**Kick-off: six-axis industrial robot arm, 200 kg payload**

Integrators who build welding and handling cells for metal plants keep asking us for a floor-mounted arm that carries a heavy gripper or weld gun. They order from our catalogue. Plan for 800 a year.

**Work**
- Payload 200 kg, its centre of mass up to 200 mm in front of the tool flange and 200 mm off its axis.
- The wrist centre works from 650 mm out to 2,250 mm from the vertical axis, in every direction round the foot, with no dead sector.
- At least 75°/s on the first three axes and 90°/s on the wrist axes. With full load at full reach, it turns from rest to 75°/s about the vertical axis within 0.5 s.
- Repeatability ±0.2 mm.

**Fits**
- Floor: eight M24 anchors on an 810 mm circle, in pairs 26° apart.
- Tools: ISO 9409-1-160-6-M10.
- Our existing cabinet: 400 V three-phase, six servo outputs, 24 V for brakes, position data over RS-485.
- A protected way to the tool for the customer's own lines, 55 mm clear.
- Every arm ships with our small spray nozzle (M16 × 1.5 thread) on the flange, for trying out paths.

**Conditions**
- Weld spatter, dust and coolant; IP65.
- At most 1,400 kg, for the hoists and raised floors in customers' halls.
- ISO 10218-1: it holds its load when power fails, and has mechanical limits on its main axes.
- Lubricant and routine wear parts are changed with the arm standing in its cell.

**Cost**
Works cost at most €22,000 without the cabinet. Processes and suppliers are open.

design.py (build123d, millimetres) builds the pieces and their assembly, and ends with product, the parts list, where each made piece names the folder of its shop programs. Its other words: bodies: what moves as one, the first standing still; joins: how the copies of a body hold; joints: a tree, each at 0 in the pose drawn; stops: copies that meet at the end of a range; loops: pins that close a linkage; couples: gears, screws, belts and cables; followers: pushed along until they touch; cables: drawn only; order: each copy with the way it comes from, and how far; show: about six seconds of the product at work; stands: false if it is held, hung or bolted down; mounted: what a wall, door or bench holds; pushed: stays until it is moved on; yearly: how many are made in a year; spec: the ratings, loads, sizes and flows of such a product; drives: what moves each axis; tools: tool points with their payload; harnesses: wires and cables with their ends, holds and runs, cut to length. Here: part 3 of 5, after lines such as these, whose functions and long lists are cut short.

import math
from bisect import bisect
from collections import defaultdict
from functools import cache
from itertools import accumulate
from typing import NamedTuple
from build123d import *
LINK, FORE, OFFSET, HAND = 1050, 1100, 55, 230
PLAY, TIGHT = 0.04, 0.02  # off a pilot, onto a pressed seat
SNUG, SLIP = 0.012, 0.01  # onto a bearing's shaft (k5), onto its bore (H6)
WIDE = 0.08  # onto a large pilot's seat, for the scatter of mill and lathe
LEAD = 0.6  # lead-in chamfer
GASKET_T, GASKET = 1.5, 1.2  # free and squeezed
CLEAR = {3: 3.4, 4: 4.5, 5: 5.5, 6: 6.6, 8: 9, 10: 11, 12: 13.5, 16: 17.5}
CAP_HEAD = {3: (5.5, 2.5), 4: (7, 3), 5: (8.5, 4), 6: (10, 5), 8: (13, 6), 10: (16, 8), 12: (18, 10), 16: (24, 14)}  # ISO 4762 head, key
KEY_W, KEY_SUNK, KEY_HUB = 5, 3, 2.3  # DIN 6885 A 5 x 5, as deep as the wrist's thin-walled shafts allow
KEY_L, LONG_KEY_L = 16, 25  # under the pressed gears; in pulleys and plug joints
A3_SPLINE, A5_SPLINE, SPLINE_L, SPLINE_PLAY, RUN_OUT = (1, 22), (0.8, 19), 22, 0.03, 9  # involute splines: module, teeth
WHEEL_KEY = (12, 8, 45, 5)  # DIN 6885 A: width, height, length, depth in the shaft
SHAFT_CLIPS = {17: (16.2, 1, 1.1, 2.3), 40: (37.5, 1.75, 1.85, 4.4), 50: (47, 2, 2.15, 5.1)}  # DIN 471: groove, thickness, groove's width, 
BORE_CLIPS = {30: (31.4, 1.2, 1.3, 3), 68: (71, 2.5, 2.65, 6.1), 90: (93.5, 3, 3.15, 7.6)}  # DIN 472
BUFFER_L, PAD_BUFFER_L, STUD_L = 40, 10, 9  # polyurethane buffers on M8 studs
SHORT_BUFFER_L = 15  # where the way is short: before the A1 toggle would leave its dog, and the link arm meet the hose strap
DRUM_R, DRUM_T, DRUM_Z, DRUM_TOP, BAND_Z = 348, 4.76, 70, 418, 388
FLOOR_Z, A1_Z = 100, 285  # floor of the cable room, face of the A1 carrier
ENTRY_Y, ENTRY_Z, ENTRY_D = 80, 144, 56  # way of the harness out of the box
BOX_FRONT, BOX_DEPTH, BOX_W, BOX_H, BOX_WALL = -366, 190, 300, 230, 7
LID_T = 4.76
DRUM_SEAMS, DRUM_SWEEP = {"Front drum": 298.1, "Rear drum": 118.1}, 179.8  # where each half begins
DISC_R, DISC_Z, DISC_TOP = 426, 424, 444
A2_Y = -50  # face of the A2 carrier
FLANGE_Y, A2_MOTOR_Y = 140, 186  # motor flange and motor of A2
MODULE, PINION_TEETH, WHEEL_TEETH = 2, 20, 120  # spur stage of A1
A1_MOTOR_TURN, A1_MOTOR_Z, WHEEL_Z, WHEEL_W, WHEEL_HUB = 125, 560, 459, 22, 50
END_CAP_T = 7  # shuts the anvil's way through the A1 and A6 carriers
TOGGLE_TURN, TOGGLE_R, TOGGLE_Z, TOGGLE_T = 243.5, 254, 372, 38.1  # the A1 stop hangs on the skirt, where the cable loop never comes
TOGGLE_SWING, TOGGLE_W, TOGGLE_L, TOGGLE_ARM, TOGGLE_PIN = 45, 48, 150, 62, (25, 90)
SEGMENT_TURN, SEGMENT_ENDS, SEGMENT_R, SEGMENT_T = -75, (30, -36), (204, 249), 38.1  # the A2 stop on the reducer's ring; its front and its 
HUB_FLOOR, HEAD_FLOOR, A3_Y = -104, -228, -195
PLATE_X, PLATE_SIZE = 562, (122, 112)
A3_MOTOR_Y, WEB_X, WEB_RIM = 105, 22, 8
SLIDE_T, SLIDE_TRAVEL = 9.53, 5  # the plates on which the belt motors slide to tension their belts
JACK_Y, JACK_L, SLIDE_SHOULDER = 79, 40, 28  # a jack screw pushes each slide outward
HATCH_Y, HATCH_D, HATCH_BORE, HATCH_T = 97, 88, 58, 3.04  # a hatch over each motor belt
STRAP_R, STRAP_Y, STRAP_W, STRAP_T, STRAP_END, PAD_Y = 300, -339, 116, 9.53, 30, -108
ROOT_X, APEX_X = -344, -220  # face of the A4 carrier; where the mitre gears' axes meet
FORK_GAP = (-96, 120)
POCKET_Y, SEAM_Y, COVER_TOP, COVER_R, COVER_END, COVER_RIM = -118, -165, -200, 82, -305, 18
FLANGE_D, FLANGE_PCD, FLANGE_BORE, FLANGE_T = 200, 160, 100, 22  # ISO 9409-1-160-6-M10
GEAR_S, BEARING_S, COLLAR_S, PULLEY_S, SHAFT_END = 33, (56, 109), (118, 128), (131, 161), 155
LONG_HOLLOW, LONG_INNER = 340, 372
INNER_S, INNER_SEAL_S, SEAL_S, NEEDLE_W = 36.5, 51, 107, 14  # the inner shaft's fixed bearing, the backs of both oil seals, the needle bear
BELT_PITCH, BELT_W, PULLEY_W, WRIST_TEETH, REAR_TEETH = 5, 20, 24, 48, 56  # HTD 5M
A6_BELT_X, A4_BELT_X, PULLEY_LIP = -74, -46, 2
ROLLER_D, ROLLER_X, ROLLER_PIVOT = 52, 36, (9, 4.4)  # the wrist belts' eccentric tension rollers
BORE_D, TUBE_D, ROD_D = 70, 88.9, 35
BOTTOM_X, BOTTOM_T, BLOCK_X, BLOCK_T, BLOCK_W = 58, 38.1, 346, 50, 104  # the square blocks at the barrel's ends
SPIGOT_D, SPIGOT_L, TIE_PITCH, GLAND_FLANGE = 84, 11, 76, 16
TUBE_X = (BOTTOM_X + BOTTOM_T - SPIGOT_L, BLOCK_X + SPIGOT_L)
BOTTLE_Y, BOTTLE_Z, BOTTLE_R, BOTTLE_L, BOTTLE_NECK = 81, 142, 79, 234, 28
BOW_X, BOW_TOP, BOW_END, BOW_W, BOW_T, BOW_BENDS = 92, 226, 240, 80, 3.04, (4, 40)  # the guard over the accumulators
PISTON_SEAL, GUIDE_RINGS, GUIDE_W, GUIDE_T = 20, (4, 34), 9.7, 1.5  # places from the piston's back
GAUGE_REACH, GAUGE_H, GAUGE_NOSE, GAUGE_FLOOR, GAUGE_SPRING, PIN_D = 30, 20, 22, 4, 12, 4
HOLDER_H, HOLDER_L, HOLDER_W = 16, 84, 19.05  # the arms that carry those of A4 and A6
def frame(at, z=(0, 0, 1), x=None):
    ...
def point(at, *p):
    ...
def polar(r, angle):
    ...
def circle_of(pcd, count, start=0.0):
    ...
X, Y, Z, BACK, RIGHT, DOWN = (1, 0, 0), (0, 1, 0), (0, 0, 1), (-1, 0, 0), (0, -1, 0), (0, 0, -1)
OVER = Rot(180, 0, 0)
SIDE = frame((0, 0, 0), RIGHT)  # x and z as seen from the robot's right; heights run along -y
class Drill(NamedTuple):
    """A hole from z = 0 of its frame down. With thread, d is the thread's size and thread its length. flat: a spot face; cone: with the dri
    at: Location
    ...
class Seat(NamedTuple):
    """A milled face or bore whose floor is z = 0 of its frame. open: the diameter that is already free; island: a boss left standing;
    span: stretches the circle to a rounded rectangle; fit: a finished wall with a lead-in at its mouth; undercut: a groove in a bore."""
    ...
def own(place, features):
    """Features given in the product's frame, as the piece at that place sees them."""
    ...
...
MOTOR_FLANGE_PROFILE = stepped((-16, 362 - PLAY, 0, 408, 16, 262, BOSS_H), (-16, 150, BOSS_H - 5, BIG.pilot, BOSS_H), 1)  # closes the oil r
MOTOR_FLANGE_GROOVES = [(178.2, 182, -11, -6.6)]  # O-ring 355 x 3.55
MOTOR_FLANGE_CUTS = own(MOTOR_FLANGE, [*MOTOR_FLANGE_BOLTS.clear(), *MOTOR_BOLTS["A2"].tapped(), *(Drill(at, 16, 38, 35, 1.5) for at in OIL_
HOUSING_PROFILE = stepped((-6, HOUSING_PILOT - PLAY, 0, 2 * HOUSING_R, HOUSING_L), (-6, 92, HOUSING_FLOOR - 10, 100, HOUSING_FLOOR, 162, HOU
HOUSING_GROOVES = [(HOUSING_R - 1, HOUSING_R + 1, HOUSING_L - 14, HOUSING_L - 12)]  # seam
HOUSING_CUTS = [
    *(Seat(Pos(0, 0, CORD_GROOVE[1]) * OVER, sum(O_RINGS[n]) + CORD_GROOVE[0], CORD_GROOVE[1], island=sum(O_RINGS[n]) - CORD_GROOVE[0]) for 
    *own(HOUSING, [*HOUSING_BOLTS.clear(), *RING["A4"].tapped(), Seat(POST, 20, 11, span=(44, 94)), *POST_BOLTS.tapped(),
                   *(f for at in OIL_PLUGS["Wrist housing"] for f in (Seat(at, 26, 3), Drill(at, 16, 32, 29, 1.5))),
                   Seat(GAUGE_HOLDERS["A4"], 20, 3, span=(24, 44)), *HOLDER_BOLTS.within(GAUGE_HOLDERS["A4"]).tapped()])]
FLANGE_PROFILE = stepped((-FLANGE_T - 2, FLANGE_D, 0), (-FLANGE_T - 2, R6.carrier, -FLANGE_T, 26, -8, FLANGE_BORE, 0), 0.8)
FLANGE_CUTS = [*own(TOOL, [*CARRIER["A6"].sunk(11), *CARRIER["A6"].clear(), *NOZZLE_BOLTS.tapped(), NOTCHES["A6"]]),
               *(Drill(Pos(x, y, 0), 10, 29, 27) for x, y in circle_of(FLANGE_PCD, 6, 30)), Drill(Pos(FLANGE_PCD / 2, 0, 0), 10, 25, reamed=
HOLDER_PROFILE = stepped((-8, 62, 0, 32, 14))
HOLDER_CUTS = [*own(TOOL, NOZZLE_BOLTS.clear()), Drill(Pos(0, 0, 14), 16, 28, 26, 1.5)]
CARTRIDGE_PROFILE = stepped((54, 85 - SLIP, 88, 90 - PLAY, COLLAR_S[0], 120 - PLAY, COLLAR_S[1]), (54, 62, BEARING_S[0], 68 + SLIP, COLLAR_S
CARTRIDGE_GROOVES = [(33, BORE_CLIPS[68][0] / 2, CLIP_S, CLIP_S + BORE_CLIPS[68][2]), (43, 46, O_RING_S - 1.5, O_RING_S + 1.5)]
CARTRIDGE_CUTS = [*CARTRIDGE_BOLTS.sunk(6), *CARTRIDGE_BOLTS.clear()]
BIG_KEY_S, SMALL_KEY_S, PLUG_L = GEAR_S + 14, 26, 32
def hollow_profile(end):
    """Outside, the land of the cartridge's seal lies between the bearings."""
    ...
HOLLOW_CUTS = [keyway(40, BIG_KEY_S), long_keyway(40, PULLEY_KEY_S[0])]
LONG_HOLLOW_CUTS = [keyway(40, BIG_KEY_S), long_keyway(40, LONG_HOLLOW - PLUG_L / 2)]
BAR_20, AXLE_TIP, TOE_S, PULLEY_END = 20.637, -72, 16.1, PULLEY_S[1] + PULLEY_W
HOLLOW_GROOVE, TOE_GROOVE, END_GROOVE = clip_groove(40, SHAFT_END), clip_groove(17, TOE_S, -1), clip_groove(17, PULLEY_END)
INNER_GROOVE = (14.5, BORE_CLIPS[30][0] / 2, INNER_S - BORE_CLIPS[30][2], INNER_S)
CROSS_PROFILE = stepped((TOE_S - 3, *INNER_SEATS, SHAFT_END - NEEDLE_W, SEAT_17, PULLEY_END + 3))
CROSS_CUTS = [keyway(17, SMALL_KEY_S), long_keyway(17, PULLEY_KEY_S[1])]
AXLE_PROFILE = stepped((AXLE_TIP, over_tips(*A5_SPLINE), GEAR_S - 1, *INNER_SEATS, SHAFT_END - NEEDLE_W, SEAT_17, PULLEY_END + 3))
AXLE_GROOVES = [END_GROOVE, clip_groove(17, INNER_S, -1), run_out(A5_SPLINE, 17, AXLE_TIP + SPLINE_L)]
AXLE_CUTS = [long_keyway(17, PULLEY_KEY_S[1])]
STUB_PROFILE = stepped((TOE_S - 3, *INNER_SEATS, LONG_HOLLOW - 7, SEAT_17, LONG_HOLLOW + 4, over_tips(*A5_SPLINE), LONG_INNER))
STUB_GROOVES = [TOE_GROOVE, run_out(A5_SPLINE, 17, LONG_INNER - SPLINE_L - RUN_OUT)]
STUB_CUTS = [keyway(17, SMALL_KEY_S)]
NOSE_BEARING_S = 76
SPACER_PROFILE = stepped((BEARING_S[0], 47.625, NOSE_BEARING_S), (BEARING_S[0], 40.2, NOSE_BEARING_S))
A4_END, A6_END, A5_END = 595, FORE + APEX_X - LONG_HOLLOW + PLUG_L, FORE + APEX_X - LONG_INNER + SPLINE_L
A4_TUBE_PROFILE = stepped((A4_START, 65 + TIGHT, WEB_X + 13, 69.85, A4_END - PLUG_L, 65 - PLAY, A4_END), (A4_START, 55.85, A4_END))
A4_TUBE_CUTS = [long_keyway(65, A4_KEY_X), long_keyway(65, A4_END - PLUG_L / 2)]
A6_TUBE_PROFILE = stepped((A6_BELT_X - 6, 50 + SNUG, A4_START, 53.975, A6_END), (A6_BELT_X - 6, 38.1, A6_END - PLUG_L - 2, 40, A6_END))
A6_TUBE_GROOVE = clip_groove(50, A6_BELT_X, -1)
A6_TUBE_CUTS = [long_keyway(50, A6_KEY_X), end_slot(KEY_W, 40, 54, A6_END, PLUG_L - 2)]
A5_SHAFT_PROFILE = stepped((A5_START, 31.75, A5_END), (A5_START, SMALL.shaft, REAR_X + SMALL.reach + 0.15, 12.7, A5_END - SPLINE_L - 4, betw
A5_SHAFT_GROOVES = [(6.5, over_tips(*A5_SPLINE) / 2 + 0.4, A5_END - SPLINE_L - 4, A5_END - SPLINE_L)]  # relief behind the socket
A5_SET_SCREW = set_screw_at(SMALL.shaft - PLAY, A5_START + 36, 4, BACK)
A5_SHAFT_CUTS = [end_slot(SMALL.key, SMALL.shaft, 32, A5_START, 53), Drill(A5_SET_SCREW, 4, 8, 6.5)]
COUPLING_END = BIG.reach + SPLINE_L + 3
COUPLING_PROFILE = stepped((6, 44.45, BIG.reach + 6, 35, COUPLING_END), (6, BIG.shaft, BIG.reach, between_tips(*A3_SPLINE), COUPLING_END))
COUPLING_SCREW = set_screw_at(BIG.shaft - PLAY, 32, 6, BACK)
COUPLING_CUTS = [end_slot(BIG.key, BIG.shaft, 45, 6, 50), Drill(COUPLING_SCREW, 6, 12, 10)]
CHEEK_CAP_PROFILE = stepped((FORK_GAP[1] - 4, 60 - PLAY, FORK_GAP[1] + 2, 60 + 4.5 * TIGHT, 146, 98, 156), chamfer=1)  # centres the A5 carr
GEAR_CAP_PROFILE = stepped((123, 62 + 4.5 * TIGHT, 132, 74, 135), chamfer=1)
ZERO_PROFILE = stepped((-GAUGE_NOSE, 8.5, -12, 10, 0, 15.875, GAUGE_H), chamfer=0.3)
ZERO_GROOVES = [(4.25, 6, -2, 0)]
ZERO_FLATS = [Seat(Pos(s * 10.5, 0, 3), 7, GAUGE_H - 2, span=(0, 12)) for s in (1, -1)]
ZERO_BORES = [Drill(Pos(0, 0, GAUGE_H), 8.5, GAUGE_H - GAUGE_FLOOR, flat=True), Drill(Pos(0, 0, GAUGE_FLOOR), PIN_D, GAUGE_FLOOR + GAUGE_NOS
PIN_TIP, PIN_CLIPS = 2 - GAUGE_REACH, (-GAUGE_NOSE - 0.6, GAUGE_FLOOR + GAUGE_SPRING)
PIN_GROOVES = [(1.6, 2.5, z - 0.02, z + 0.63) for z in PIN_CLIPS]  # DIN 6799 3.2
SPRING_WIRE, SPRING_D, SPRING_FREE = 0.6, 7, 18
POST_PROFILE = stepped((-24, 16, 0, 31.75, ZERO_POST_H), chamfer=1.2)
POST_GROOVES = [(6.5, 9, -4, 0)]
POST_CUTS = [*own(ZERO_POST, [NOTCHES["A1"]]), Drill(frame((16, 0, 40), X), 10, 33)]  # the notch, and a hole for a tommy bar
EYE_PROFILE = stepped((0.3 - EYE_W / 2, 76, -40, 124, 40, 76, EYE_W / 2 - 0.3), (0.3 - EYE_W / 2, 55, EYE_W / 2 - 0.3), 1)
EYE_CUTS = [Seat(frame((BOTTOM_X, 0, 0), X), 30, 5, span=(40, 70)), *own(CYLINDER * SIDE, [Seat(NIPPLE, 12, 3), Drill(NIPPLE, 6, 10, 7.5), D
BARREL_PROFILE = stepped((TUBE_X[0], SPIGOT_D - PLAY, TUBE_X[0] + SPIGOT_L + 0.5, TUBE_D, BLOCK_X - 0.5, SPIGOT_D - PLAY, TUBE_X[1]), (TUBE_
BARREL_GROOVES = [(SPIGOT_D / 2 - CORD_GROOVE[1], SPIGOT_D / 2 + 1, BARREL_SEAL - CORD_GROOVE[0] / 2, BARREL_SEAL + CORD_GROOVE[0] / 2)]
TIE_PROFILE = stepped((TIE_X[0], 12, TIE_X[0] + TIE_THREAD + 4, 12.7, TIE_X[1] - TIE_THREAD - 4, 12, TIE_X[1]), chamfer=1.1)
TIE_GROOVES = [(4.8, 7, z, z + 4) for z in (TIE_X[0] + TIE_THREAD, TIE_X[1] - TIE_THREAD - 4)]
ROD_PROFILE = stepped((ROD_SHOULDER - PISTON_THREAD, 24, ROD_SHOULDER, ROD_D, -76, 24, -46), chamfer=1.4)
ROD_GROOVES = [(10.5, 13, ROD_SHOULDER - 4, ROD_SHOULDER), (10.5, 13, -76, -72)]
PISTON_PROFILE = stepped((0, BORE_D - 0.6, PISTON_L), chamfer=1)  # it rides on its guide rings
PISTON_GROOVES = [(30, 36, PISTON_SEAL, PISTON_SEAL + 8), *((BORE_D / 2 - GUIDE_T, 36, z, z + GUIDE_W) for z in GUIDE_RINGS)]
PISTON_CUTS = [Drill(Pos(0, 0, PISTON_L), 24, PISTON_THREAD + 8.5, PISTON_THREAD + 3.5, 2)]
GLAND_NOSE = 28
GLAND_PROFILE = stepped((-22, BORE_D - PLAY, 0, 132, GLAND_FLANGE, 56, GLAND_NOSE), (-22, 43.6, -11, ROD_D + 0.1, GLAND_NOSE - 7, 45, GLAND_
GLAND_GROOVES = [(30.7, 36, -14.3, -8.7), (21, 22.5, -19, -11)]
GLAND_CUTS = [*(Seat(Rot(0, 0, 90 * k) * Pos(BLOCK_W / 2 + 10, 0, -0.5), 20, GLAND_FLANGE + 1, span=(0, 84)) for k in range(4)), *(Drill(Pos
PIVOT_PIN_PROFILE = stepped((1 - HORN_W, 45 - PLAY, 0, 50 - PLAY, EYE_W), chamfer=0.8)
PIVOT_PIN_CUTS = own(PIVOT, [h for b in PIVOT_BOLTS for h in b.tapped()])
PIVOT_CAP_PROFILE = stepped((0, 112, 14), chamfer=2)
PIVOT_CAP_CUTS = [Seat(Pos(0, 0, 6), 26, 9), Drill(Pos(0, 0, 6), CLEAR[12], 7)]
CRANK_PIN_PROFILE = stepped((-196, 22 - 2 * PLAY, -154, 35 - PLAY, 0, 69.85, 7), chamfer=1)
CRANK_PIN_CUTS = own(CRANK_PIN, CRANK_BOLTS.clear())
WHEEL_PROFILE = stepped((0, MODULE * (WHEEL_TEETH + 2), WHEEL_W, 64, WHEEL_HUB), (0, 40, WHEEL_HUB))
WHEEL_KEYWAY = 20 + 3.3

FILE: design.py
TEETH_Z = (A1_MOTOR_Z - WHEEL_Z - WHEEL_W - 1, A1_MOTOR_Z - WHEEL_Z + 1)
PINION_PROFILE = stepped((5, 50.8, 61, MODULE * (PINION_TEETH + 2), TEETH_Z[1]), (5, BIG.shaft, BIG.reach, 14, TEETH_Z[1] - 13, 20, TEETH_Z[1]))
PINION_GROOVES = [(17, 23, 61, TEETH_Z[0])]  # run-out for the hob
PINION_CUTS = [end_slot(BIG.key, BIG.shaft, 51, 5, 51)]


def make_motor_flange():
    return turned(MOTOR_FLANGE_PROFILE, MOTOR_FLANGE_GROOVES, MOTOR_FLANGE_CUTS)


def make_wrist_housing():
    return turned(HOUSING_PROFILE, HOUSING_GROOVES, HOUSING_CUTS)


def make_tool_flange():
    return turned(FLANGE_PROFILE, cuts=FLANGE_CUTS)


def make_nozzle_holder():
    return turned(HOLDER_PROFILE, cuts=HOLDER_CUTS)


def make_bearing_cartridge():
    return turned(CARTRIDGE_PROFILE, CARTRIDGE_GROOVES, CARTRIDGE_CUTS)


def make_hollow_shaft():
    return turned(hollow_profile(SHAFT_END), [HOLLOW_GROOVE, INNER_GROOVE], HOLLOW_CUTS)


def make_a6_stub_shaft():
    return turned(hollow_profile(LONG_HOLLOW), [INNER_GROOVE], LONG_HOLLOW_CUTS)


def make_a5_cross_shaft():
    return turned(CROSS_PROFILE, [TOE_GROOVE, END_GROOVE], CROSS_CUTS)


def make_a5_axle():
    return splined(turned(AXLE_PROFILE, AXLE_GROOVES, AXLE_CUTS), A5_SPLINE, AXLE_TIP)


def make_a5_stub_shaft():
    return splined(turned(STUB_PROFILE, STUB_GROOVES, STUB_CUTS), A5_SPLINE, LONG_INNER - SPLINE_L)


def make_gear_spacer():
    return turned(SPACER_PROFILE)


def make_a4_drive_tube():
    return turned(A4_TUBE_PROFILE, cuts=A4_TUBE_CUTS)


def make_a6_drive_tube():
    return turned(A6_TUBE_PROFILE, [A6_TUBE_GROOVE], A6_TUBE_CUTS)


def make_a5_drive_shaft():
    return socketed(turned(A5_SHAFT_PROFILE, A5_SHAFT_GROOVES, A5_SHAFT_CUTS), A5_SPLINE, A5_END - SPLINE_L, A5_END)


def make_a3_coupling():
    return socketed(turned(COUPLING_PROFILE, cuts=COUPLING_CUTS), A3_SPLINE, BIG.reach, COUPLING_END)


def make_cheek_cap():
    return turned(CHEEK_CAP_PROFILE)


def make_gear_cap():
    return turned(GEAR_CAP_PROFILE)


def make_zeroing_gauge():
    return turned(ZERO_PROFILE, ZERO_GROOVES, ZERO_FLATS + ZERO_BORES)


def pin_profile(d):
    return [(0, PIN_TIP), (0.3, PIN_TIP), (d / 2, PIN_TIP + d / 2 - 0.3), (d / 2, GAUGE_H - 1), (0, GAUGE_H - 1)]


def make_gauge_pin():
    return turned(pin_profile(PIN_D - PLAY), PIN_GROOVES)


def make_gauge_spring():
    return rings([(SPRING_D, SPRING_D - 2 * SPRING_WIRE, 0, GAUGE_SPRING)])


def make_zeroing_post():
    return turned(POST_PROFILE, POST_GROOVES, POST_CUTS)


def make_cylinder_eye():
    return turned(EYE_PROFILE, cuts=EYE_CUTS)


def make_tie_rod():
    return turned(TIE_PROFILE, TIE_GROOVES)


def make_cylinder_barrel():
    return turned(BARREL_PROFILE, BARREL_GROOVES)


def make_piston_rod():
    return turned(ROD_PROFILE, ROD_GROOVES)


def make_piston():
    return turned(PISTON_PROFILE, PISTON_GROOVES, PISTON_CUTS)


def make_gland():
    return turned(GLAND_PROFILE, GLAND_GROOVES, GLAND_CUTS)


def make_pivot_pin():
    return turned(PIVOT_PIN_PROFILE, cuts=PIVOT_PIN_CUTS)


def make_pivot_cap():
    return turned(PIVOT_CAP_PROFILE, cuts=PIVOT_CAP_CUTS)


def make_crank_pin():
    return turned(CRANK_PIN_PROFILE, cuts=CRANK_PIN_CUTS)


BACKLASH = 0.12  # off each tooth; the teeth run as hardened


def flank_angle(module, teeth, r, backlash=BACKLASH):
    """Half the angle, in degrees, that a 20 degree involute tooth spans at radius r."""
    base, pressure = module * teeth / 2 * math.cos(math.radians(20)), math.radians(20)
    here = math.acos(min(base / r, 1))
    return math.degrees((math.pi * module / 2 - backlash) / (module * teeth) + math.tan(pressure) - pressure - math.tan(here) + here)


def tooth_gaps(module, teeth, z0, z1, backlash=BACKLASH):
    r = module * teeth / 2
    radii = (max(r - 1.25 * module, r * math.cos(math.radians(20))), r, r + 1.25 * module)
    low = [polar(q, flank_angle(module, teeth, q, backlash)) for q in radii]
    high = [polar(q, 360 / teeth - flank_angle(module, teeth, q, backlash)) for q in radii]
    root = (r - 1.25 * module) / radii[0]
    with BuildSketch() as gap:
        with BuildLine():
            ThreePointArc(*low)
            Line(low[2], high[2])
            ThreePointArc(*high)
            Polyline(high[0], *([(x * root, y * root) for x, y in (high[0], low[0])] if root < 1 else []), low[0])
        make_face()
    one = slab(gap.sketch, z0, z1)
    return [Rot(0, 0, 360 * k / teeth) * one for k in range(teeth)]


def splined(shaft, spline, z0):
    with BuildPart() as part:
        add(shaft)
        add(tooth_gaps(*spline, z0 - 1, z0 + SPLINE_L + 1, SPLINE_PLAY), mode=Mode.SUBTRACT)
    return part.part


def socket_outline(module, teeth):
    """The corners of the broach for a spline's socket."""
    radii = [module * (teeth / 2 + h) for h in (-1.1, -0.55, -0.25, 0.15, 0.6, 1.2)]
    return [polar(r, 360 * k / teeth + side * flank_angle(module, teeth, r, 0)) for k in range(teeth) for side in (-1, 1) for r in radii[::-side]]


def socketed(sleeve, spline, z0, z1):
    with BuildPart() as part:
        add(sleeve)
        add(slab(outline(socket_outline(*spline)), z0 - 1, z1 + 1), mode=Mode.SUBTRACT)
    return part.part


def make_centre_wheel():
    with BuildPart() as part:
        add(turned(WHEEL_PROFILE))
        add(block(0, WHEEL_KEYWAY, -WHEEL_KEY[0] / 2, WHEEL_KEY[0] / 2, -1, WHEEL_HUB + 1), mode=Mode.SUBTRACT)
        add(tooth_gaps(MODULE, WHEEL_TEETH, -1, WHEEL_W + 1), mode=Mode.SUBTRACT)
    return part.part


def make_pinion():
    with BuildPart() as part:
        add(turned(PINION_PROFILE, PINION_GROOVES, PINION_CUTS))
        add(tooth_gaps(MODULE, PINION_TEETH, TEETH_Z[0] - 1, TEETH_Z[1] + 1), mode=Mode.SUBTRACT)
    return part.part


# ================================================================ milled and sheet pieces
MANIFOLD_PLATE = 50.8
MANIFOLD_SIDE = [(BLOCK_W / 2, -BLOCK_W / 2, 14), (BLOCK_W / 2, BOTTLE_Z - 30, 12), (BOTTLE_Y + 30, BOTTLE_Z - 30, 10), (BOTTLE_Y + 30, YOKE_TOP, 6)]
MANIFOLD_OUTLINE = MANIFOLD_SIDE + [(-x, y, r) for x, y, r in MANIFOLD_SIDE[::-1]]
BOTTLES = [BLOCK * Pos(s * BOTTLE_Y, BOTTLE_Z, 1) * OVER for s in (1, -1)]
PORTS = (*PLUGS, GAUGE, *BOTTLES)  # DIN 3852 M16x1.5, each on a spot face
MANIFOLD_CUTS = [  # oil runs from the rod side up to a cross way and on to both accumulators
    Seat(Pos(0, 20, BLOCK_T), 20, 1, span=(BLOCK_W - 10, 140)), Seat(Pos(0, 0, SPIGOT_L - 1), BORE_D + WIDE, BLOCK_T - SPIGOT_L + 1, fit=True), Seat(Pos(0, 0, SPIGOT_L) * OVER, SPIGOT_D + WIDE, SPIGOT_L, fit=True),
    Seat(Pos(0, 130, YOKE_T), 20, BLOCK_T - YOKE_T + 1, span=(230, 60)), *(Drill(Pos(x, y, BLOCK_T), CLEAR[12], BLOCK_T + 1) for x, y in TIES),
    *own(BLOCK, [*(Seat(at, 26, 3) for at in (*PLUGS, GAUGE)), *(Seat(at, 38, 2) for at in BOTTLES), *(Drill(at, 16, 18, 15, 1.5) for at in PORTS),
                 *(Drill(at, 12, deep) for at, deep in zip(PORTS, (130, 106, 106, 48, 19, 21, 21)))])]
BOTTOM_CUTS = [Seat(Pos(0, 0, TUBE_X[0]), SPIGOT_D + WIDE, SPIGOT_L, fit=True), *(Drill(Pos(x, y, BOTTOM_X + BOTTOM_T), 12, 26, 21.5) for x, y in TIES), Drill(Pos(0, -24, TUBE_X[0]), 6, 14),
               *own(AXIS, [Seat(BREATHER, 16, 3), Drill(BREATHER, 8, 29, 10), *BOW_BOLTS.tapped()])]


def bottom_flat():
    return oblong(BLOCK_W, BLOCK_W, 14)


def make_cylinder_bottom():
    return machined(slab(bottom_flat(), BOTTOM_X, BOTTOM_X + BOTTOM_T), BOTTOM_CUTS)


BOW_START, BOW_CUTS = BOTTOM_X + 4, own(CYLINDER, BOW_BOLTS.clear())


def make_accumulator_guard():
    t, (near, far), foot = BOW_T, BOW_BENDS, BLOCK_W / 2
    side = outline([(BOW_START, foot), (BOW_X, foot, near + t), (BOW_X, BOW_TOP - t, far), (BOW_END, BOW_TOP - t), (BOW_END, BOW_TOP), (BOW_X - t, BOW_TOP, far + t), (BOW_X - t, foot + t, near), (BOW_START, foot + t)])
    return machined(slab(side, -BOW_W / 2, BOW_W / 2, SIDE), BOW_CUTS)

def toggle_flat():
    """The arm hangs down into the dog's way."""
    top = DISC_Z - SHORT_BUFFER_L - TOGGLE_Z
    shoulder = [point(Rot(0, 0, -TOGGLE_SWING), x, y, 0)[:2] for x, y in ((10, top), (83, top), (83, -18))]
    side = [shoulder[0], (*shoulder[1], 4), (*shoulder[2], 4), (TOGGLE_W / 2, shoulder[2][1], 4), (TOGGLE_W / 2, -TOGGLE_L, 6)]
    with BuildSketch() as flat:
        add(outline(side + [(-x, *rest) for x, *rest in side[::-1]]))
        Circle(30)
    return flat.sketch


TOGGLE_CUTS = [Seat(Pos(0, 0, -0.5), TOGGLE_PIN[0] + 2 * PLAY, TOGGLE_T + 0.5, fit=True)]


def make_stop_toggle():
    return machined(slab(toggle_flat(), 0, TOGGLE_T), TOGGLE_CUTS)


def segment_flat():
    (inner, outer), (front, rear) = SEGMENT_R, SEGMENT_ENDS
    with BuildSketch() as flat:
        with BuildLine():
            for r in SEGMENT_R:
                CenterArc((0, 0), r, rear, front - rear)
            for end in SEGMENT_ENDS:
                Line(polar(inner, end), polar(outer, end))
        make_face()
    return flat.sketch


SEGMENT_CUTS = own(SEGMENT, [*SEGMENT_BOLTS.sunk(21), *(h._replace(depth=19) for h in SEGMENT_BOLTS.clear()), *(Drill(at * Pos(0, 0, SEGMENT_T), 16, SEGMENT_T + 1) for at in SEGMENT_DOWELS), *stud_holes(A2_BUFFERS)])


def make_stop_segment():
    return machined(slab(segment_flat(), 0, SEGMENT_T), SEGMENT_CUTS)


GAUGE_HOLDER_X = (-18, HOLDER_L + 12)
GAUGE_HOLDER_CUTS = [Seat(Pos(sum(GAUGE_HOLDER_X) / 2, 0, HOLDER_H), 20, 4, span=(HOLDER_L + 32, 4)), Seat(Pos(HOLDER_L / 2 + 19, 0, 4) * OVER, 20, 5, span=(HOLDER_L - 12, 22)),
                     *HOLDER_BOLTS.sunk(7), *HOLDER_BOLTS.clear(), Drill(Pos(HOLDER_L, 0, HOLDER_H), 10, HOLDER_H + 0.5, HOLDER_H - 1.5, 1)]


def make_gauge_holder():
    return machined(block(*GAUGE_HOLDER_X, -HOLDER_W / 2, HOLDER_W / 2, 0, HOLDER_W), GAUGE_HOLDER_CUTS)


CLAMP_RINGS = {"A3": (194, 134, A3_RING_T, R3), "A5": (141, 99, A5_RING_T, R5)}  # they spread the screws' force, and let the dowels pass


def clamp_ring_flat(n):
    outer, inner, _, r = CLAMP_RINGS[n]
    holes = r.out._replace(spots=(*r.out.spots, *(point(at)[:2] for at in r.dowels())))
    return pierced(oblong(outer, outer, outer / 2) - oblong(inner, inner, inner / 2), holes)


def make_a3_clamp_ring():
    return machined(slab(clamp_ring_flat("A3"), 0, A3_RING_T), [])


def make_a5_clamp_ring():
    return machined(slab(clamp_ring_flat("A5"), 0, A5_RING_T), [])


def hatch_flat():
    return pierced(oblong(HATCH_D, HATCH_D, HATCH_D / 2), HATCH_BOLTS)


def make_belt_hatch():
    return machined(slab(hatch_flat(), 0, HATCH_T), [])


def hatch_gasket_flat():
    return hatch_flat() - oblong(HATCH_BORE, HATCH_BORE, HATCH_BORE / 2)


def make_hatch_gasket():
    return machined(slab(hatch_gasket_flat(), 0, GASKET_T), [])


def make_manifold():
    return machined(slab(outline(MANIFOLD_OUTLINE), 0, BLOCK_T), MANIFOLD_CUTS)


DRUM_PORT = (160, 173, ENTRY_Z - 34, ENTRY_Z + 34)  # from, to, low, high


def drum(half):
    def sector(start, sweep, r0, r1, z0, z1):
        with BuildPart() as piece:
            revolve(Plane.XZ * outline([(r0, z0), (r1, z0), (r1, z1), (r0, z1)]), Axis.Z, sweep)
        return Rot(0, 0, start) * piece.part
    with BuildPart() as part:
        add(sector(DRUM_SEAMS[half], DRUM_SWEEP, DRUM_R, DRUM_R + DRUM_T, DRUM_Z, DRUM_TOP))
        add(sector(DRUM_PORT[0], DRUM_PORT[1] - DRUM_PORT[0], DRUM_R - 2, DRUM_R + DRUM_T + 2, *DRUM_PORT[2:]), mode=Mode.SUBTRACT)
    return machined(part.part, own(BASE, [h for b in DRUM_BOLTS[half] for h in b.clear()]))


def make_front_drum():
    return drum("Front drum")


def make_rear_drum():
    return drum("Rear drum")


@cache
def lid_flat():
    with BuildSketch() as flat:
        RectangleRounded(BOX_W, BOX_H - 4, 20)
        with Locations(ENTRY):
            RectangleRounded(36, 112, 4, mode=Mode.SUBTRACT)
        with Locations(point(BOX.inverse() * DATA_BOLTS.at)[:2]):
            Circle(10, mode=Mode.SUBTRACT)
        with Locations(*LID_BOLTS.spots):
            Circle(CLEAR[5] / 2, mode=Mode.SUBTRACT)
    return flat.sketch


LID_CUTS = own(LID, [*POWER_BOLTS.tapped(), *DATA_BOLTS.tapped()])


def make_box_lid():
    return machined(slab(lid_flat(), 0, LID_T), LID_CUTS)


def pierced(face, bolts):
    with BuildSketch() as flat:
        add(face)
        with Locations(*bolts.spots):
            Circle(CLEAR[bolts.d] / 2, mode=Mode.SUBTRACT)
    return flat.sketch


def cover_gasket_flat():
    return pierced(cover_outline(0.5) - cover_outline(COVER_RIM), COVER_BOLTS)


def make_cover_gasket():
    return machined(slab(cover_gasket_flat(), 0, GASKET_T), [])


def lid_gasket_flat():
    return pierced(oblong(BOX_W, BOX_H - 4, 20) - oblong(BOX_W - 40, BOX_H - 40, 26), LID_BOLTS)


def make_lid_gasket():
    return machined(slab(lid_gasket_flat(), 0, GASKET_T), [])


def slide_flat():
    with BuildSketch() as flat:
        add(outline([(87, 67, 10), (-87, 67, 10), (-87, SLIDE_SHOULDER, 3), (-67, SLIDE_SHOULDER, 5), (-67, -95, 12), (67, -95, 12), (67, SLIDE_SHOULDER, 5), (87, SLIDE_SHOULDER, 3)]))
        Circle(SMALL.pilot / 2 + 0.2, mode=Mode.SUBTRACT)
        with Locations(*SLIDE_BOLTS["A4"].spots):
            SlotOverall(CLEAR[8] + SLIDE_TRAVEL, CLEAR[8], rotation=90, mode=Mode.SUBTRACT)
    return flat.sketch


SLIDE_CUTS = [Drill(Pos(x, y, SLIDE_T), 8, SLIDE_T + 5, SLIDE_T + 3) for x, y in SMALL.bolts.spots]


def make_motor_slide():
    return machined(slab(slide_flat(), 0, SLIDE_T), SLIDE_CUTS)


def link_plate_flat():
    return pierced(oblong(*PLATE_SIZE, 6), PLATE_BOLTS)


def make_link_plate():
    return machined(slab(link_plate_flat(), 0, PLATE_BOLTS.grip), [])


def guard_flat():
    return pierced(outline([(-24, 234, 4), (-4, 140, 6), (228, 88, 6), (262, 180, 4)]), GUARD_BOLTS)


def make_cable_guard():
    return machined(slab(guard_flat(), 0, GUARD_BOLTS.grip), [])


def shelf_flat():
    return pierced(oblong(136, 146, 10), SHELF_BOLTS)


SHELF_CUTS = own(SHELF, [h for n in ("disc 1", "disc 2") for h in HOSE_FOOT.within(HOSE_CLAMPS[n]).tapped()])


def make_clamp_shelf():
    return machined(slab(shelf_flat(), -SHELF_T, 0), SHELF_CUTS)


STRAP_FOOT, STRAP_BENDS = 76, (13, 77)  # length of the foot; inside radii at the foot and at the corner
STRAP_CUTS = own(STRAP, [*STRAP_BOLTS.clear(), *SWIVEL_BOLTS._replace(length=25).tapped(), *CABLE_FOOT.within(CABLE_CLAMPS["strap"]).tapped()])


def make_hose_strap():
    t, (near, far) = STRAP_T, STRAP_BENDS
    side = outline([(STRAP_R + STRAP_FOOT, PAD_Y), (STRAP_R - t, PAD_Y, near + t), (STRAP_R - t, STRAP_Y, far), (STRAP_END, STRAP_Y), (STRAP_END, STRAP_Y - t), (STRAP_R, STRAP_Y - t, far + t),
                    (STRAP_R, PAD_Y - t, near), (STRAP_R + STRAP_FOOT, PAD_Y - t)])
    return machined(slab(side, -STRAP_W / 2, STRAP_W / 2), STRAP_CUTS)


# ================================================================ bought units
def races(r):
    """The two angular-contact main bearings of a reducer: outside, inside, from, to."""
    b = (r.body - r.carrier) / 4
    return [(r.carrier + b, r.carrier - b, z - b, z + b) for z in (-0.22 * r.length - 2, -0.87 * r.length)]


def seal_rooms(r):
    """The lip seal on the carrier and the O-ring on the pilot."""
    return [(r.carrier + (r.body - r.carrier) / 3, r.carrier - PLAY, -r.nose - 4, -r.nose - 1) if r.nose < 14 or r.nose > 30 else (r.carrier + 8, r.carrier - PLAY, -28, -25), (r.body - PLAY, r.body - 4, r.seat - 9, r.seat - 6)]


def planet_radius(r):
    return r.crank - r.shaft / 2 - 0.5


def oil_ports(r):
    return [Drill(at, 16, 17, 14, 1.5) for at in r.ports()]


CASE_CUTS = {  # A2: the stop's dowels, and a hole between the screws; A5: its zeroing notch, and oil ways through its pan
    "A2": [*own(AT["A2"], [Drill(at, 16, 21, reamed=True) for at in SEGMENT_DOWELS]), Drill(Pos(*polar(RING_PCD / 2, 30), -R2.nose), 16, 21)],
    "A5": [*own(AT["A5"], [NOTCHES["A5"]]), *(Drill(Pos(x, y, -R5.length - R5.wheel), 12, 4) for x, y in circle_of(116, 6))]}


def reducer_case(r, pan=False):
    reach = r.crank + planet_radius(r) + 1
    with BuildPart() as part:
        add(tube(r.flange, r.carrier + 1, r.seat, -r.nose))
        add(spun(stepped((-r.length, r.body - PLAY, r.seat + 1), (-r.length, r.carrier + 1, r.seat + 1))))
        if r is R4:
            add(spun([(r.carrier / 2 + 0.5, -r.nose), (90, -r.nose), (88, -2), (r.carrier / 2 + 0.5, -2)]))
        if pan:  # oil pan over the spur stage
            low = -r.length - r.wheel - 3
            add(spun([(r.shaft / 2 + 0.05, low), (reach + 2, low), (reach + 2, -r.length - 2), (r.body / 2 - 3, -r.length - 2), (r.body / 2 - 3, -r.length), (r.carrier / 2 + 0.5, -r.length), (r.carrier / 2 + 0.5, -r.length - 0.5),
                      (reach, -r.length - 0.5), (reach, low + 2), (r.shaft / 2 + 0.05, low + 2)]))
        for room in races(r) + seal_rooms(r):
            add(tube(*room), mode=Mode.SUBTRACT)
    ports = [f for port in oil_ports(r) for f in (Seat(port.at, 22, 4), port, Drill(port.at, 8, (r.flange - r.carrier) / 2))]
    return machined(part.part, r.ring.clear(0.1) + (r.ring.sunk(r.lip - r.ring.grip + 0.5) if r.ring.grip < r.lip else []) + ports + CASE_CUTS.get(r.name, []))


def posts(r, grow=0):
    """The three posts of a carrier, through which its screws pass."""
    n, out = len(r.out.spots) // 3, []
    for k in range(3):
        a, b = Vector(r.out.spots[k * n]), Vector(r.out.spots[k * n + n - 1])
        with BuildSketch() as sketch:
            SlotArc(Edge.make_three_point_arc(a, (a + b).normalized() * a.length, b), 1.45 * r.out.d + grow)
        out.append(slab(sketch.sketch, -0.79 * r.length, -0.41 * r.length))
    return out


def cranks(r, grow=0):
    return [tube(0.28 * r.crank + grow, 0, -r.length - 2, -0.2 * r.length, Pos(x, y, 0)) for x, y in circle_of(2 * r.crank, 3)]


def reducer_carrier(r, recess=None):
    with BuildPart() as part:
        add(spun(stepped((-0.46 * r.length, r.carrier - PLAY, 0))))
        add(tube(r.carrier - PLAY, 0, -r.length, -0.78 * r.length))
        add(posts(r))
        add(cranks(r, 0.1), mode=Mode.SUBTRACT)
        add(tube(r.shaft + 0.1, 0, -r.length, 0 if r.name in ("A1", "A4", "A6") else -8), mode=Mode.SUBTRACT)  # open for the anvil in A1 and A6, for the wrist's shafts in A4
        add(tube(r.shaft + 12.1, 0, -19.05, -11.95), mode=Mode.SUBTRACT)
        for room in races(r):
            add(tube(*room), mode=Mode.SUBTRACT)
        if recess:
            add(tube(recess, 0, -5, 0), mode=Mode.SUBTRACT)
    return machined(part.part, r.out.clear() if r.out.grip == r.length else r.out.tapped() + [Drill(at, r.dowel[0], r.dowel[1] / 2, reamed=True) for at in r.dowels()])


def reducer_gears(r):
    """Three cranks with their spur wheels, and the two discs that they swing, half a turn apart."""
    with BuildPart() as part:
        for side, top in ((1, 0.475), (-1, 0.625)):
            add(tube(r.carrier - (r.body - r.carrier) / 4 - 3, r.shaft + 4, -(top + 0.14) * r.length, -top * r.length, Pos(side, 0, 0)))
        add(posts(r, 4), mode=Mode.SUBTRACT)
        add(cranks(r))
        add([tube(2 * planet_radius(r), 0, -r.length - r.wheel, -r.length - 1, Pos(x, y, 0)) for x, y in circle_of(2 * r.crank, 3)])
    return part.part


def rings(rooms):
    with BuildPart() as part:
        add([tube(*room) for room in rooms])
    return part.part


def reducer_seals(r):
    (outside, inside, *lip), (pilot, groove, *ring) = seal_rooms(r)
    return rings([(outside, inside - 0.15 * (outside - inside), *lip), (pilot + 0.7, groove, *ring)])


MOTOR_GAP = {"A2": A2_MOTOR_Y - A2_Y, "A3": A3_MOTOR_Y - A3_Y}
WHEEL_S = WHEEL_Z - A1_Z
WHEEL_SEAT = keyway(40, -WHEEL_S - WHEEL_HUB / 2, WHEEL_KEY[0], *WHEEL_KEY[2:])


def reducer_input(r):
    low = -r.length - r.wheel - 3
    with BuildPart() as part:
        add(tube(r.shaft, 0, low - 1, -8.1))
        add(tube(r.shaft + 12, 0, -19, -12))  # its bearing in the carrier
        if r.name == "A1":
            add(turned(stepped((-WHEEL_S - WHEEL_HUB - 6, 40 + 2 * TIGHT, -WHEEL_S, 48, low - 0.2)), [clip_groove(40, -WHEEL_S - WHEEL_HUB, -1)]))
        elif r.name == "A3":
            tip = COUPLING_END - SPLINE_L - MOTOR_GAP["A3"]
            add(splined(turned(stepped((tip, over_tips(*A3_SPLINE), tip + SPLINE_L + RUN_OUT, r.shaft, low)), [run_out(A3_SPLINE, r.shaft, tip + SPLINE_L)]), A3_SPLINE, tip))
        elif r.name == "A2":
            mouth = 6 - MOTOR_GAP[r.name]
            add(tube(r.shaft, 0, mouth, low))
            add(tube(44, 0, mouth, mouth + 58))
            add(keyed_bore(BIG.shaft, mouth, mouth + 53, BIG.key), mode=Mode.SUBTRACT)
        elif r.name == "A4":
            floor = A4_END - FORE - ROOT_X
            add(spun(stepped((floor - 30, 80, low), chamfer=1.5)))
            add(tube(46, 0, floor - 30, 0), mode=Mode.SUBTRACT)
            add(keyed_bore(65, floor - 30, floor + 1), mode=Mode.SUBTRACT)
        elif r.name == "A5":
            add(slab(outline(socket_outline(*A5_SPLINE)), low - 2, -FORK_GAP[1] - AXLE_TIP + 1), mode=Mode.SUBTRACT)
            add(tube(between_tips(*A5_SPLINE), 0, low - 2, -FORK_GAP[1] - AXLE_TIP + 1), mode=Mode.SUBTRACT)
        else:
            add(spun(stepped((GEAR_S - HAND + FLANGE_T, SEAT_40, NOSE_BEARING_S + 18 - HAND + FLANGE_T, 48, low - 0.2))))
    return machined(part.part, {"A1": [WHEEL_SEAT], "A6": [keyway(40, BIG_KEY_S - HAND + FLANGE_T)]}.get(r.name, []))


def sockets(m):
    """Mouths of a motor's power and resolver sockets, which look toward its flange."""
    return [(m.square / 2 + 34, side * 21, 62 - m.length) for side in (1, -1)]


def motor_housing(m):
    s, lip, pcd = m.square, m.bolts.grip, 2 * Vector(m.bolts.spots[0]).length
    with BuildSketch() as waist:
        RectangleRounded(s, s, 4)
        with PolarLocations(pcd / 2 + 18, 4, 45):  # corners fluted for the screwdriver
            RectangleRounded(60, s * 0.3, 11, mode=Mode.SUBTRACT)
    with BuildPart() as part:
        add(slab(oblong(s, s, 12), -lip, 0))
        add(slab(waist.sketch, 14 - m.length, -lip))
        add(spun([(0, -m.length), (s * 0.36, -m.length, 4), (s * 0.38, 14 - m.length), (0, 14 - m.length)]))
        add(spun(stepped((-1, m.pilot - PLAY, 3.5))))
        for z in (-0.16 * m.length, -0.7 * m.length):  # seams of the end shields
            with BuildPart(mode=Mode.SUBTRACT):
                add(block(-s, s, -s, s, z - 1.5, z))
                add(block(1.5 - s / 2, s / 2 - 1.5, 1.5 - s / 2, s / 2 - 1.5, z - 2, z + 1), mode=Mode.SUBTRACT)
        for x, y, z in sockets(m):
            add(block(s / 2 - 2, x + 14, y - 14, y + 14, z - 44, z - 18))
            add(tube(26, 0, z - 20, z, Pos(x, y, 0)))
        add(tube(s * 0.8, 0, 16 - m.length, -lip - 10), mode=Mode.SUBTRACT)
        add(tube(m.shaft + 6.1, 0, 5 - m.length, 4), mode=Mode.SUBTRACT)
    return machined(part.part, m.bolts.clear(0.1))


def motor_rotor(m):
    with BuildPart() as part:
        add(spun(stepped((5.1 - m.length, m.shaft + 6, -0.6 * m.length, m.square * 0.46, -0.18 * m.length, m.shaft + 6, 5, m.shaft - PLAY, m.reach))))
        add(tube(m.square * 0.56, 0, -0.7 * m.length, 5 - 0.7 * m.length))  # brake disc
        add(slab(oblong(m.reach - 12, m.key, m.key / 2), 0, m.shaft / 2 + 3, frame((0, 0, m.reach / 2 + 3), X, Z)))  # key
        add(tube(m.centre, 0, m.reach - 28, m.reach), mode=Mode.SUBTRACT)  # tapped centre, DIN 332
    return part.part


def motor_winding(m):
    return rings([(m.square * 0.8, m.square * 0.46 + 2, -0.63 * m.length, -0.15 * m.length)])


def motor_brake(m):
    return rings([(m.square * 0.8, m.shaft + 10, -0.82 * m.length, -0.7 * m.length - 0.3)])


def motor_resolver(m):
    return rings([(m.shaft + 34, m.shaft + 7, 16 - m.length, 30 - m.length)])


MITRES = {"Large": (2.5, 30, 12, 40, 48, BEARING_S[0]), "Small": (2, 22, 10, 17, 21, INNER_S)}  # module, teeth, face, bore, hub, back
SET_SCREWS = {  # in a hub: size, length, place
    "Large mitre gear": (6, 6, set_screw_at(SEAT_40, BIG_KEY_S, 6, RIGHT)), "A4 tube pulley": (6, 6, set_screw_at(65 + TIGHT, PULLEY_W + 6, 6)),
    "A4 motor pulley": (6, 6, set_screw_at(SMALL.shaft - PLAY, -12, 6)), "A6 motor pulley": (6, 6, set_screw_at(SMALL.shaft - PLAY, -12, 6)), "A5 drive shaft": (4, 4, A5_SET_SCREW),
    "A3 coupling": (6, 6, COUPLING_SCREW)}


def with_set_screw(name, hub):
    d, length, at = SET_SCREWS[name]
    return machined(hub, [Drill(at * Pos(0, 0, 2), d, length + 3)])


def mitre_gear(module, teeth, face, bore, hub, back):
    """A straight mitre gear with its apex at the origin, a tooth and the keyway on +x."""
    cone, q = module * teeth / math.sqrt(2), math.sqrt(0.5)
    inner = 1 - face / cone

    def tooth(k):
        flank = [polar(cone + h * module, flank_angle(module, teeth / q, cone + h * module, 0.2)) for h in (-1.5, -0.6, 0.2, 1)]
        return Wire.make_polygon([Vector(q * u, s * v, q * (2 * cone - u)) * k for s in (1, -1) for u, v in flank[::s]])
    root = (q * (cone - 1.25 * module), q * (cone + 1.25 * module))
    one = Solid.make_loft([tooth(inner + 0.005), tooth(0.995)], True)
    with BuildPart() as part:
        add(spun([(0, root[1] * inner), (root[0] * inner, root[1] * inner), root, (root[0] - 3, root[1] + 3), (hub / 2 + 3, root[1] + 3), (hub / 2 + 3, back - 3), (hub / 2, back - 2.5), (hub / 2, back), (0, back)], Rot(0, 0, 180 / teeth)))
        add([Rot(0, 0, 360 * k / teeth) * one for k in range(teeth)])
        add(keyed_bore(bore - (TIGHT if bore < 20 else SLIP), 0, back + 1), mode=Mode.SUBTRACT)
    return part.part


def pitch_radius(teeth):
    return teeth * BELT_PITCH / (2 * math.pi)


def pulley(teeth, bore, hub, low=0, high=0, key=KEY_W, flanged=True):
    """An HTD 5M pulley from z = 0 up; its hub stands out by low or by high."""
    r = pitch_radius(teeth) - 0.57
    with BuildSketch() as rim:
        Circle(r)
        with PolarLocations(r - 0.5, teeth):
            Circle(1.7, mode=Mode.SUBTRACT)
    with BuildPart() as part:
        add(slab(rim.sketch, 0, PULLEY_W))
        if flanged:
            add([tube(2 * r + 7, 0, z, z + 1.5) for z in (0, PULLEY_W - 1.5)])
        add(tube(hub, 0, -low, PULLEY_W + high))
        add(keyed_bore(bore, -low - 1, PULLEY_W + high + 1, key), mode=Mode.SUBTRACT)
    return part.part


def make_a4_tube_pulley():
    with BuildPart() as part:
        add(pulley(REAR_TEETH, 65, 73, high=WEB_X - A4_BELT_X - PULLEY_W))
        add(tube(80, 72, PULLEY_W, PULLEY_W + 12))
        add(tube(72, 61.5, 0, PULLEY_LIP))  # shuts in the bearing of the A6 tube
        add(block(0, 65 / 2 + KEY_HUB, -KEY_W / 2, KEY_W / 2, -1, PULLEY_LIP), mode=Mode.SUBTRACT)
    return with_set_screw("A4 tube pulley", part.part)


ROLLER_AXIS = Pos(math.hypot(*ROLLER_PIVOT), 0, 1)


def make_tensioner_hub():
    with BuildPart() as part:
        add(spun(stepped((-1, 38, 6, 43, PULLEY_W - 6, 38, PULLEY_W)), ROLLER_AXIS))
    bolt = ROLLER_BOLTS[0]._replace(at=Location())
    return machined(part.part, bolt.clear() + bolt.sunk(9, 14))


def make_tensioner_roller():
    with BuildPart() as part:
        add(spun(stepped((0, ROLLER_D + 7, 1.5, ROLLER_D, PULLEY_W - 1.5, ROLLER_D + 7, PULLEY_W), (0, 38.04, 5.98, 43.04, PULLEY_W - 5.98, 38.04, PULLEY_W)), ROLLER_AXIS))
    return part.part


def belt(teeth, centres):
    """An endless HTD 5M belt round two like pulleys, at the origin and along +y."""
    r, half = pitch_radius(teeth), centres + teeth * BELT_PITCH / 2

    def at(s, h):
        s %= 2 * half
        if s >= half:
            x, y = at(s - half, h)
            return -x, centres - y
        return (r + h, s) if s <= centres else ((r + h) * math.cos((s - centres) / r), centres + (r + h) * math.sin((s - centres) / r))
    inside = [at(k * BELT_PITCH + u, h) for k in range(round(2 * half / BELT_PITCH)) for u, h in ((-1.4, -0.54), (-0.7, -2.3), (0.7, -2.3), (1.4, -0.54))]
    with BuildSketch() as loop:
        add(Pos(0, centres / 2) * oblong(2 * r + 2.4, centres + 2 * r + 2.4, r + 1.2))
        add(outline(inside), mode=Mode.SUBTRACT)
    return machined(slab(loop.sketch, (PULLEY_W - BELT_W) / 2, (PULLEY_W + BELT_W) / 2), [])


BEARINGS = {"61903": (17, 30, 7, 18), "NA4903": (17, 30, NEEDLE_W, 40), "6008": (40, 68, 15, 190), "6208": (40, 80, 18, 370), "61810": (50, 65, 7, 52), "61913": (65, 90, 13, 220), "61817": (85, 110, 13, 270)}  # bore, outside, width, grams


def bearing_ring(size, outer):
    bore, outside, width, _ = BEARINGS[size]
    split, balls = (bore + share * (outside - bore) + 0.04 * outer for share in (0.32, 0.75))
    race = (0, split, 0.25 * width - 0.02 * outer, balls, 0.75 * width + 0.02 * outer, split, width)
    return turned(stepped((0, outside, width), race, 0.3) if outer else stepped(race, (0, bore, width), 0.3))


def cap_screw(d, length):
    head, key = CAP_HEAD[d]
    with BuildPart() as part:
        add(spun(stepped((-length, d, 0, head, d), chamfer=d * 0.08)))
        with BuildSketch(Plane.XY.offset(d)):
            RegularPolygon(key / 2, 6, major_radius=False)
        extrude(amount=-0.55 * d, mode=Mode.SUBTRACT)
    return part.part


def make_screw_plug():
    with BuildPart() as part:
        add(spun(stepped((-12, 16, 0, 21, 3), chamfer=0.4)))
        with BuildSketch(Plane.XY.offset(3)):
            RegularPolygon(4, 6, major_radius=False)
        extrude(amount=-7.5, mode=Mode.SUBTRACT)
    return part.part


def make_key():
    return machined(slab(oblong(KEY_L, KEY_W, KEY_W / 2), 0, KEY_W), [])


def make_long_key():
    return machined(slab(oblong(LONG_KEY_L, KEY_W, KEY_W / 2), 0, KEY_W), [])


def dowel(d, length):
    return turned(stepped((0, d, length), chamfer=d / 10))


SPRING_PINS = {10: (2, 1.2, 70.16), 16: (3, 1.8, 171)}  # ISO 8752: wall, slot as fitted, double shear strength in kN


def spring_pin(d, length):
    """As it sits in its hole, with its slot along y, in the line of the load."""
    wall, slot, _ = SPRING_PINS[d]
    with BuildPart() as part:
        add(dowel(d, length))
        add(tube(d - 2 * wall, 0, 0, length), mode=Mode.SUBTRACT)
        add(block(-slot / 2, slot / 2, -d, 0, 0, length), mode=Mode.SUBTRACT)
    return part.part


def with_hexagon(profile, flats, z0, z1):
    with BuildPart() as part:
        add(spun(profile))
        with BuildSketch(Plane.XY.offset(z0)):
            RegularPolygon(flats / 2, 6, major_radius=False)
        extrude(amount=z1 - z0)
    return part.part


def make_nut():
    with BuildPart() as part:
        with BuildSketch():
            RegularPolygon(9, 6, major_radius=False)
            Circle(6, mode=Mode.SUBTRACT)
        extrude(amount=10.8)
        add(spun(stepped((0, 21, 10.8), chamfer=1.3)), mode=Mode.INTERSECT)
    return part.part


def make_pin_clip():
    with BuildPart() as part:
        add(tube(7, 3.2, 0, 0.6))
        add(block(0, 4, -1.3, 1.3, -1, 1), mode=Mode.SUBTRACT)
    return part.part


def make_gauge_cap():
    return turned([(7.8, GAUGE_H - 8), (9.5, GAUGE_H - 8), (9.5, GAUGE_H + 2, 1), (0, GAUGE_H + 2), (0, GAUGE_H), (7.8, GAUGE_H)])


def make_grease_nipple():
    return with_hexagon([(0, -5.5), (3, -5.5), (3, 3), (2.2, 5.5), (3.25, 8, 1), (2, 10.5), (0, 10.5)], 7, 0, 3)


def make_bursting_plug():
    return machined(with_hexagon(stepped((-12, 16, 0, 21, 2)), 22, 2, 10), [Drill(Pos(0, 0, 10), 6, 9), Drill(Pos(0, 0, -12) * OVER, 6, 12)])  # the disc lies between the two bores


def make_wheel_key():
    width, height, length, _ = WHEEL_KEY
    return machined(slab(oblong(length, width, width / 2), 0, height), [])


def circlip(d):
    groove, thick, _, width = {**SHAFT_CLIPS, **BORE_CLIPS}[d]
    groove += 0.3 if d in BORE_CLIPS else -0.3  # it springs against the groove's floor
    with BuildPart() as part:
        add(tube(groove, 0, 0, thick) if d in BORE_CLIPS else tube(groove + 1.5 * width, 0, 0, thick, Pos(-width / 4, 0, 0)))
        add(tube(groove - 1.5 * width, 0, -1, 4, Pos(width / 4, 0, 0)) if d in BORE_CLIPS else tube(groove, 0, -1, 4), mode=Mode.SUBTRACT)
        add(block(0, d, -d / 10, d / 10, -1, 4), mode=Mode.SUBTRACT)
    return part.part


def set_screw(d, length):
    with BuildPart() as part:
        add(spun(stepped((-length, d, 0), chamfer=d * 0.1)))
        with BuildSketch():
            RegularPolygon(d / 4, 6, major_radius=False)
        extrude(amount=-0.4 * length, mode=Mode.SUBTRACT)
    return part.part


def make_washer():
    return rings([(16, 8.4, 0, WASHER_T)])


def o_ring(bore, cord):
    with BuildPart() as part:
        Torus((bore + cord) / 2, cord / 2)
    return part.part


def lip_seal(shaft, bore, width):
    """DIN 3760 A, from its back at z = 0; the lip and the rim are drawn into what they press on."""
    r, rim, wall = shaft / 2, bore / 2 + 0.1, (bore - shaft) / 10
    return turned([(r + wall / 2, 0), (rim, 0), (rim, width), (rim - wall, width), (rim - wall, width / 4), (r + 1.5 * wall, width / 4), (r + 1.5 * wall, 0.9 * width), (r + wall / 2, 0.9 * width),
                   (r - 0.4, 0.7 * width), (r + wall / 2, 0.4 * width)])


LIP_SEALS = {"Shaft seal": (80, 100, 10), "Head seal": (85, 100, 9), "Cartridge seal": (45, 68, 10), "Inner seal": (20, 28, 6)}


def make_end_cap():
    """Its rim is drawn into the bore that it presses on."""
    rim = R1.shaft / 2 + 0.15
    return turned([(rim - 2.5, -END_CAP_T), (rim - LEAD, -END_CAP_T), (rim, 1.5 - END_CAP_T), (rim, 0), (0, 0), (0, -2), (rim - 2.5, -2)])


def make_breather():
    return turned([(2.5, -7), (4, -7), (4, 0), (6.5, 0), (6.5, 3), (2.5, 3)])


def make_fill_coupling():
    return with_hexagon(stepped((-12, 16, 0, 21, 2, 16, 10, 20, 24)), 22, 2, 8)


def make_piston_seal():
    return turned([(30, 0.2), (35.6, 0.2), (35.6, 7.7), (33.5, 7.7), (32.5, 4), (31.5, 7.7), (30, 7.7)])


def make_guide_ring():
    with BuildPart() as part:
        add(tube(BORE_D - PLAY, BORE_D - 2 * GUIDE_T, 0.1, GUIDE_W - 0.1))
        add(block(0, BORE_D, -1, 1, -1, GUIDE_W + 1), mode=Mode.SUBTRACT)
    return part.part


def make_wiper():
    return turned([(19, 0), (22.6, 0), (22.6, 7), (20, 7), (18.4, 10), (17.2, 10), (19, 5)])


def make_rod_seal():
    return turned([(16.9, 0), (19, 0), (20, 3.5), (21, 0), (22.5, 0), (22.5, 7), (16.9, 7)])


def make_pivot_bush():
    return turned(stepped((0, 55 + 4.5 * TIGHT, 40), (0, 50.02, 40)))


def make_rod_end():
    with BuildPart() as part:
        add(spun(stepped((-29, 48, -22, 80, 22, 48, 29), (-29, 35.02, 29), 1), SIDE))
        add(tube(42, 0, 30, 76, frame((0, 0, 0), BACK)))
        add(tube(24, 0, 42, 77, frame((0, 0, 0), BACK)), mode=Mode.SUBTRACT)
    return part.part


BOOT_L, BOOT_SHUT = BALANCE_L - BLOCK_X - BLOCK_T - 76, 100  # from the gland's face to the rod end, and to the last fold that stays with the cylinder


def make_rod_boot():
    """One bellows from the gland to the rod end."""
    start, count = GLAND_NOSE + 5, 12
    folds = [(39 - 0.35 * k - (13 - 0.4 * k) * (k % 2), start + (BOOT_SHUT - start) * k / (count - 1)) for k in range(count)]
    return turned([(27.6, GLAND_FLANGE), (31, GLAND_FLANGE), (31, GLAND_NOSE), *folds, *((r - 3.5, z) for r, z in folds[::-1]), (27.6, GLAND_NOSE + 1)])

def make_boot_cuff():
    return turned([(26.5, -4), (24, 0), (24, 10), (19.9, 10), (19.9, -0.5), (23, -4)])


def make_accumulator():
    r, end = BOTTLE_R, BOTTLE_L
    with BuildPart() as part:
        add(spun([(0, -12), (8, -12), (8, 0), (18, 0), (18, 4), (24, 6), (24, BOTTLE_NECK - 6), (r, BOTTLE_NECK, 52), (r, end / 2 + 4), (r + 1.2, end / 2 + 7), (r, end / 2 + 10), (r, end - 4, 56), (16, end), (16, end + 12), (0, end + 12)]))
        add(spun([(0, -13), (4, -13), (4, BOTTLE_NECK + 4), (r - 8, BOTTLE_NECK + 8, 46), (r - 8, end - 12, 50), (0, end - 9)]), mode=Mode.SUBTRACT)
    return part.part


def make_pressure_gauge():
    return turned([(0, -12), (8, -12), (8, 0), (12, 0), (12, 14), (29, 14), (29, 34), (31.5, 35), (31.5, 42), (26, 42), (26, 39.5), (27, 39.5), (27, 38), (0, 38)])


def make_gauge_dial():
    with BuildPart() as part:
        add(spun([(2, 38), (27, 38), (27, 39.5), (1, 39.5), (1, 38.7), (2, 38.7)]))
        with BuildSketch(Plane.XY.offset(39.1)):
            with PolarLocations(22, 11, 0, 297):
                Rectangle(6, 1)
        extrude(amount=1, mode=Mode.SUBTRACT)
    return part.part


def make_gauge_needle():
    with BuildPart() as part:
        add(slab(outline([(-2.2, -7), (2.2, -7), (0.4, 20), (-0.4, 20)]), 39.5, 40.5))
        add(spun([(0, 38), (2, 38), (2, 38.7), (1, 38.7), (1, 40), (0, 40)]))
    return part.part


BUFFERS = {"Buffer": (50, SHORT_BUFFER_L), "Shoulder buffer": (40, BUFFER_L), "Short buffer": (40, SHORT_BUFFER_L), "Wrist buffer": (40, PAD_BUFFER_L)}


def buffer(d, length):
    return turned([(0, -STUD_L), (4, -STUD_L), (4, 0), (d / 2, 0), (d / 2 - 1, length, 3), (0, length)])


def make_drum_band():
    r = DRUM_R + DRUM_T
    with BuildPart() as part:
        add(tube(2 * r + 1.6, 2 * r, -12.5, 12.5))
        add(block(r + 0.4, r + 7, -22, 22, -14, 14))  # its lock
    return part.part


def cable_tie(d):
    with BuildPart() as part:
        add(tube(d + 3, d, -3.8, 3.8))
        add(block(d / 2 + 0.7, d / 2 + 8.7, -5, 5, -5.5, 5.5))
    return part.part


def make_nozzle():
    with BuildPart() as part:
        add(spun(stepped((2, 16, 14, 42, 36, 30, 44), (2, 6, 44), 1)))
        add(spun(stepped((18, 14, 44, 20, 58)), frame((0, 0, 25), BACK)))  # side union for its lead
    return part.part


def make_nozzle_tip():
    return turned([(2, 44), (9, 44), (9, 58), (5, 68), (2, 68)])


def clamp(bore, outside, width, lift, foot, tapped=False):
    """A hinged ring clamp on a foot with two screws."""
    reach = foot.spots[0][1] + foot.d + 2
    with BuildPart() as part:
        add(slab(oblong(width, 2 * reach, 4), 0, 13 if tapped else foot.grip))
        add(block(2 - width / 2, width / 2 - 2, -outside * 0.36, outside * 0.36, 1, lift))
        add(spun([(0, -width / 2), (outside / 2, -width / 2, 3), (outside / 2, -3), (outside / 2 - 2, 0), (outside / 2, 3), (outside / 2, width / 2, 3), (0, width / 2)], frame((0, 0, lift), X)))
        add(slab(oblong(width - 8, outside * 0.3, 3), lift, lift + outside * 0.58, edge=2))  # latch
        add(tube(bore, 0, -width, width, frame((0, 0, lift), X)), mode=Mode.SUBTRACT)
    return machined(part.part, [Drill(Pos(x, y, 13), foot.d, 14) for x, y in foot.spots] if tapped else foot.clear())
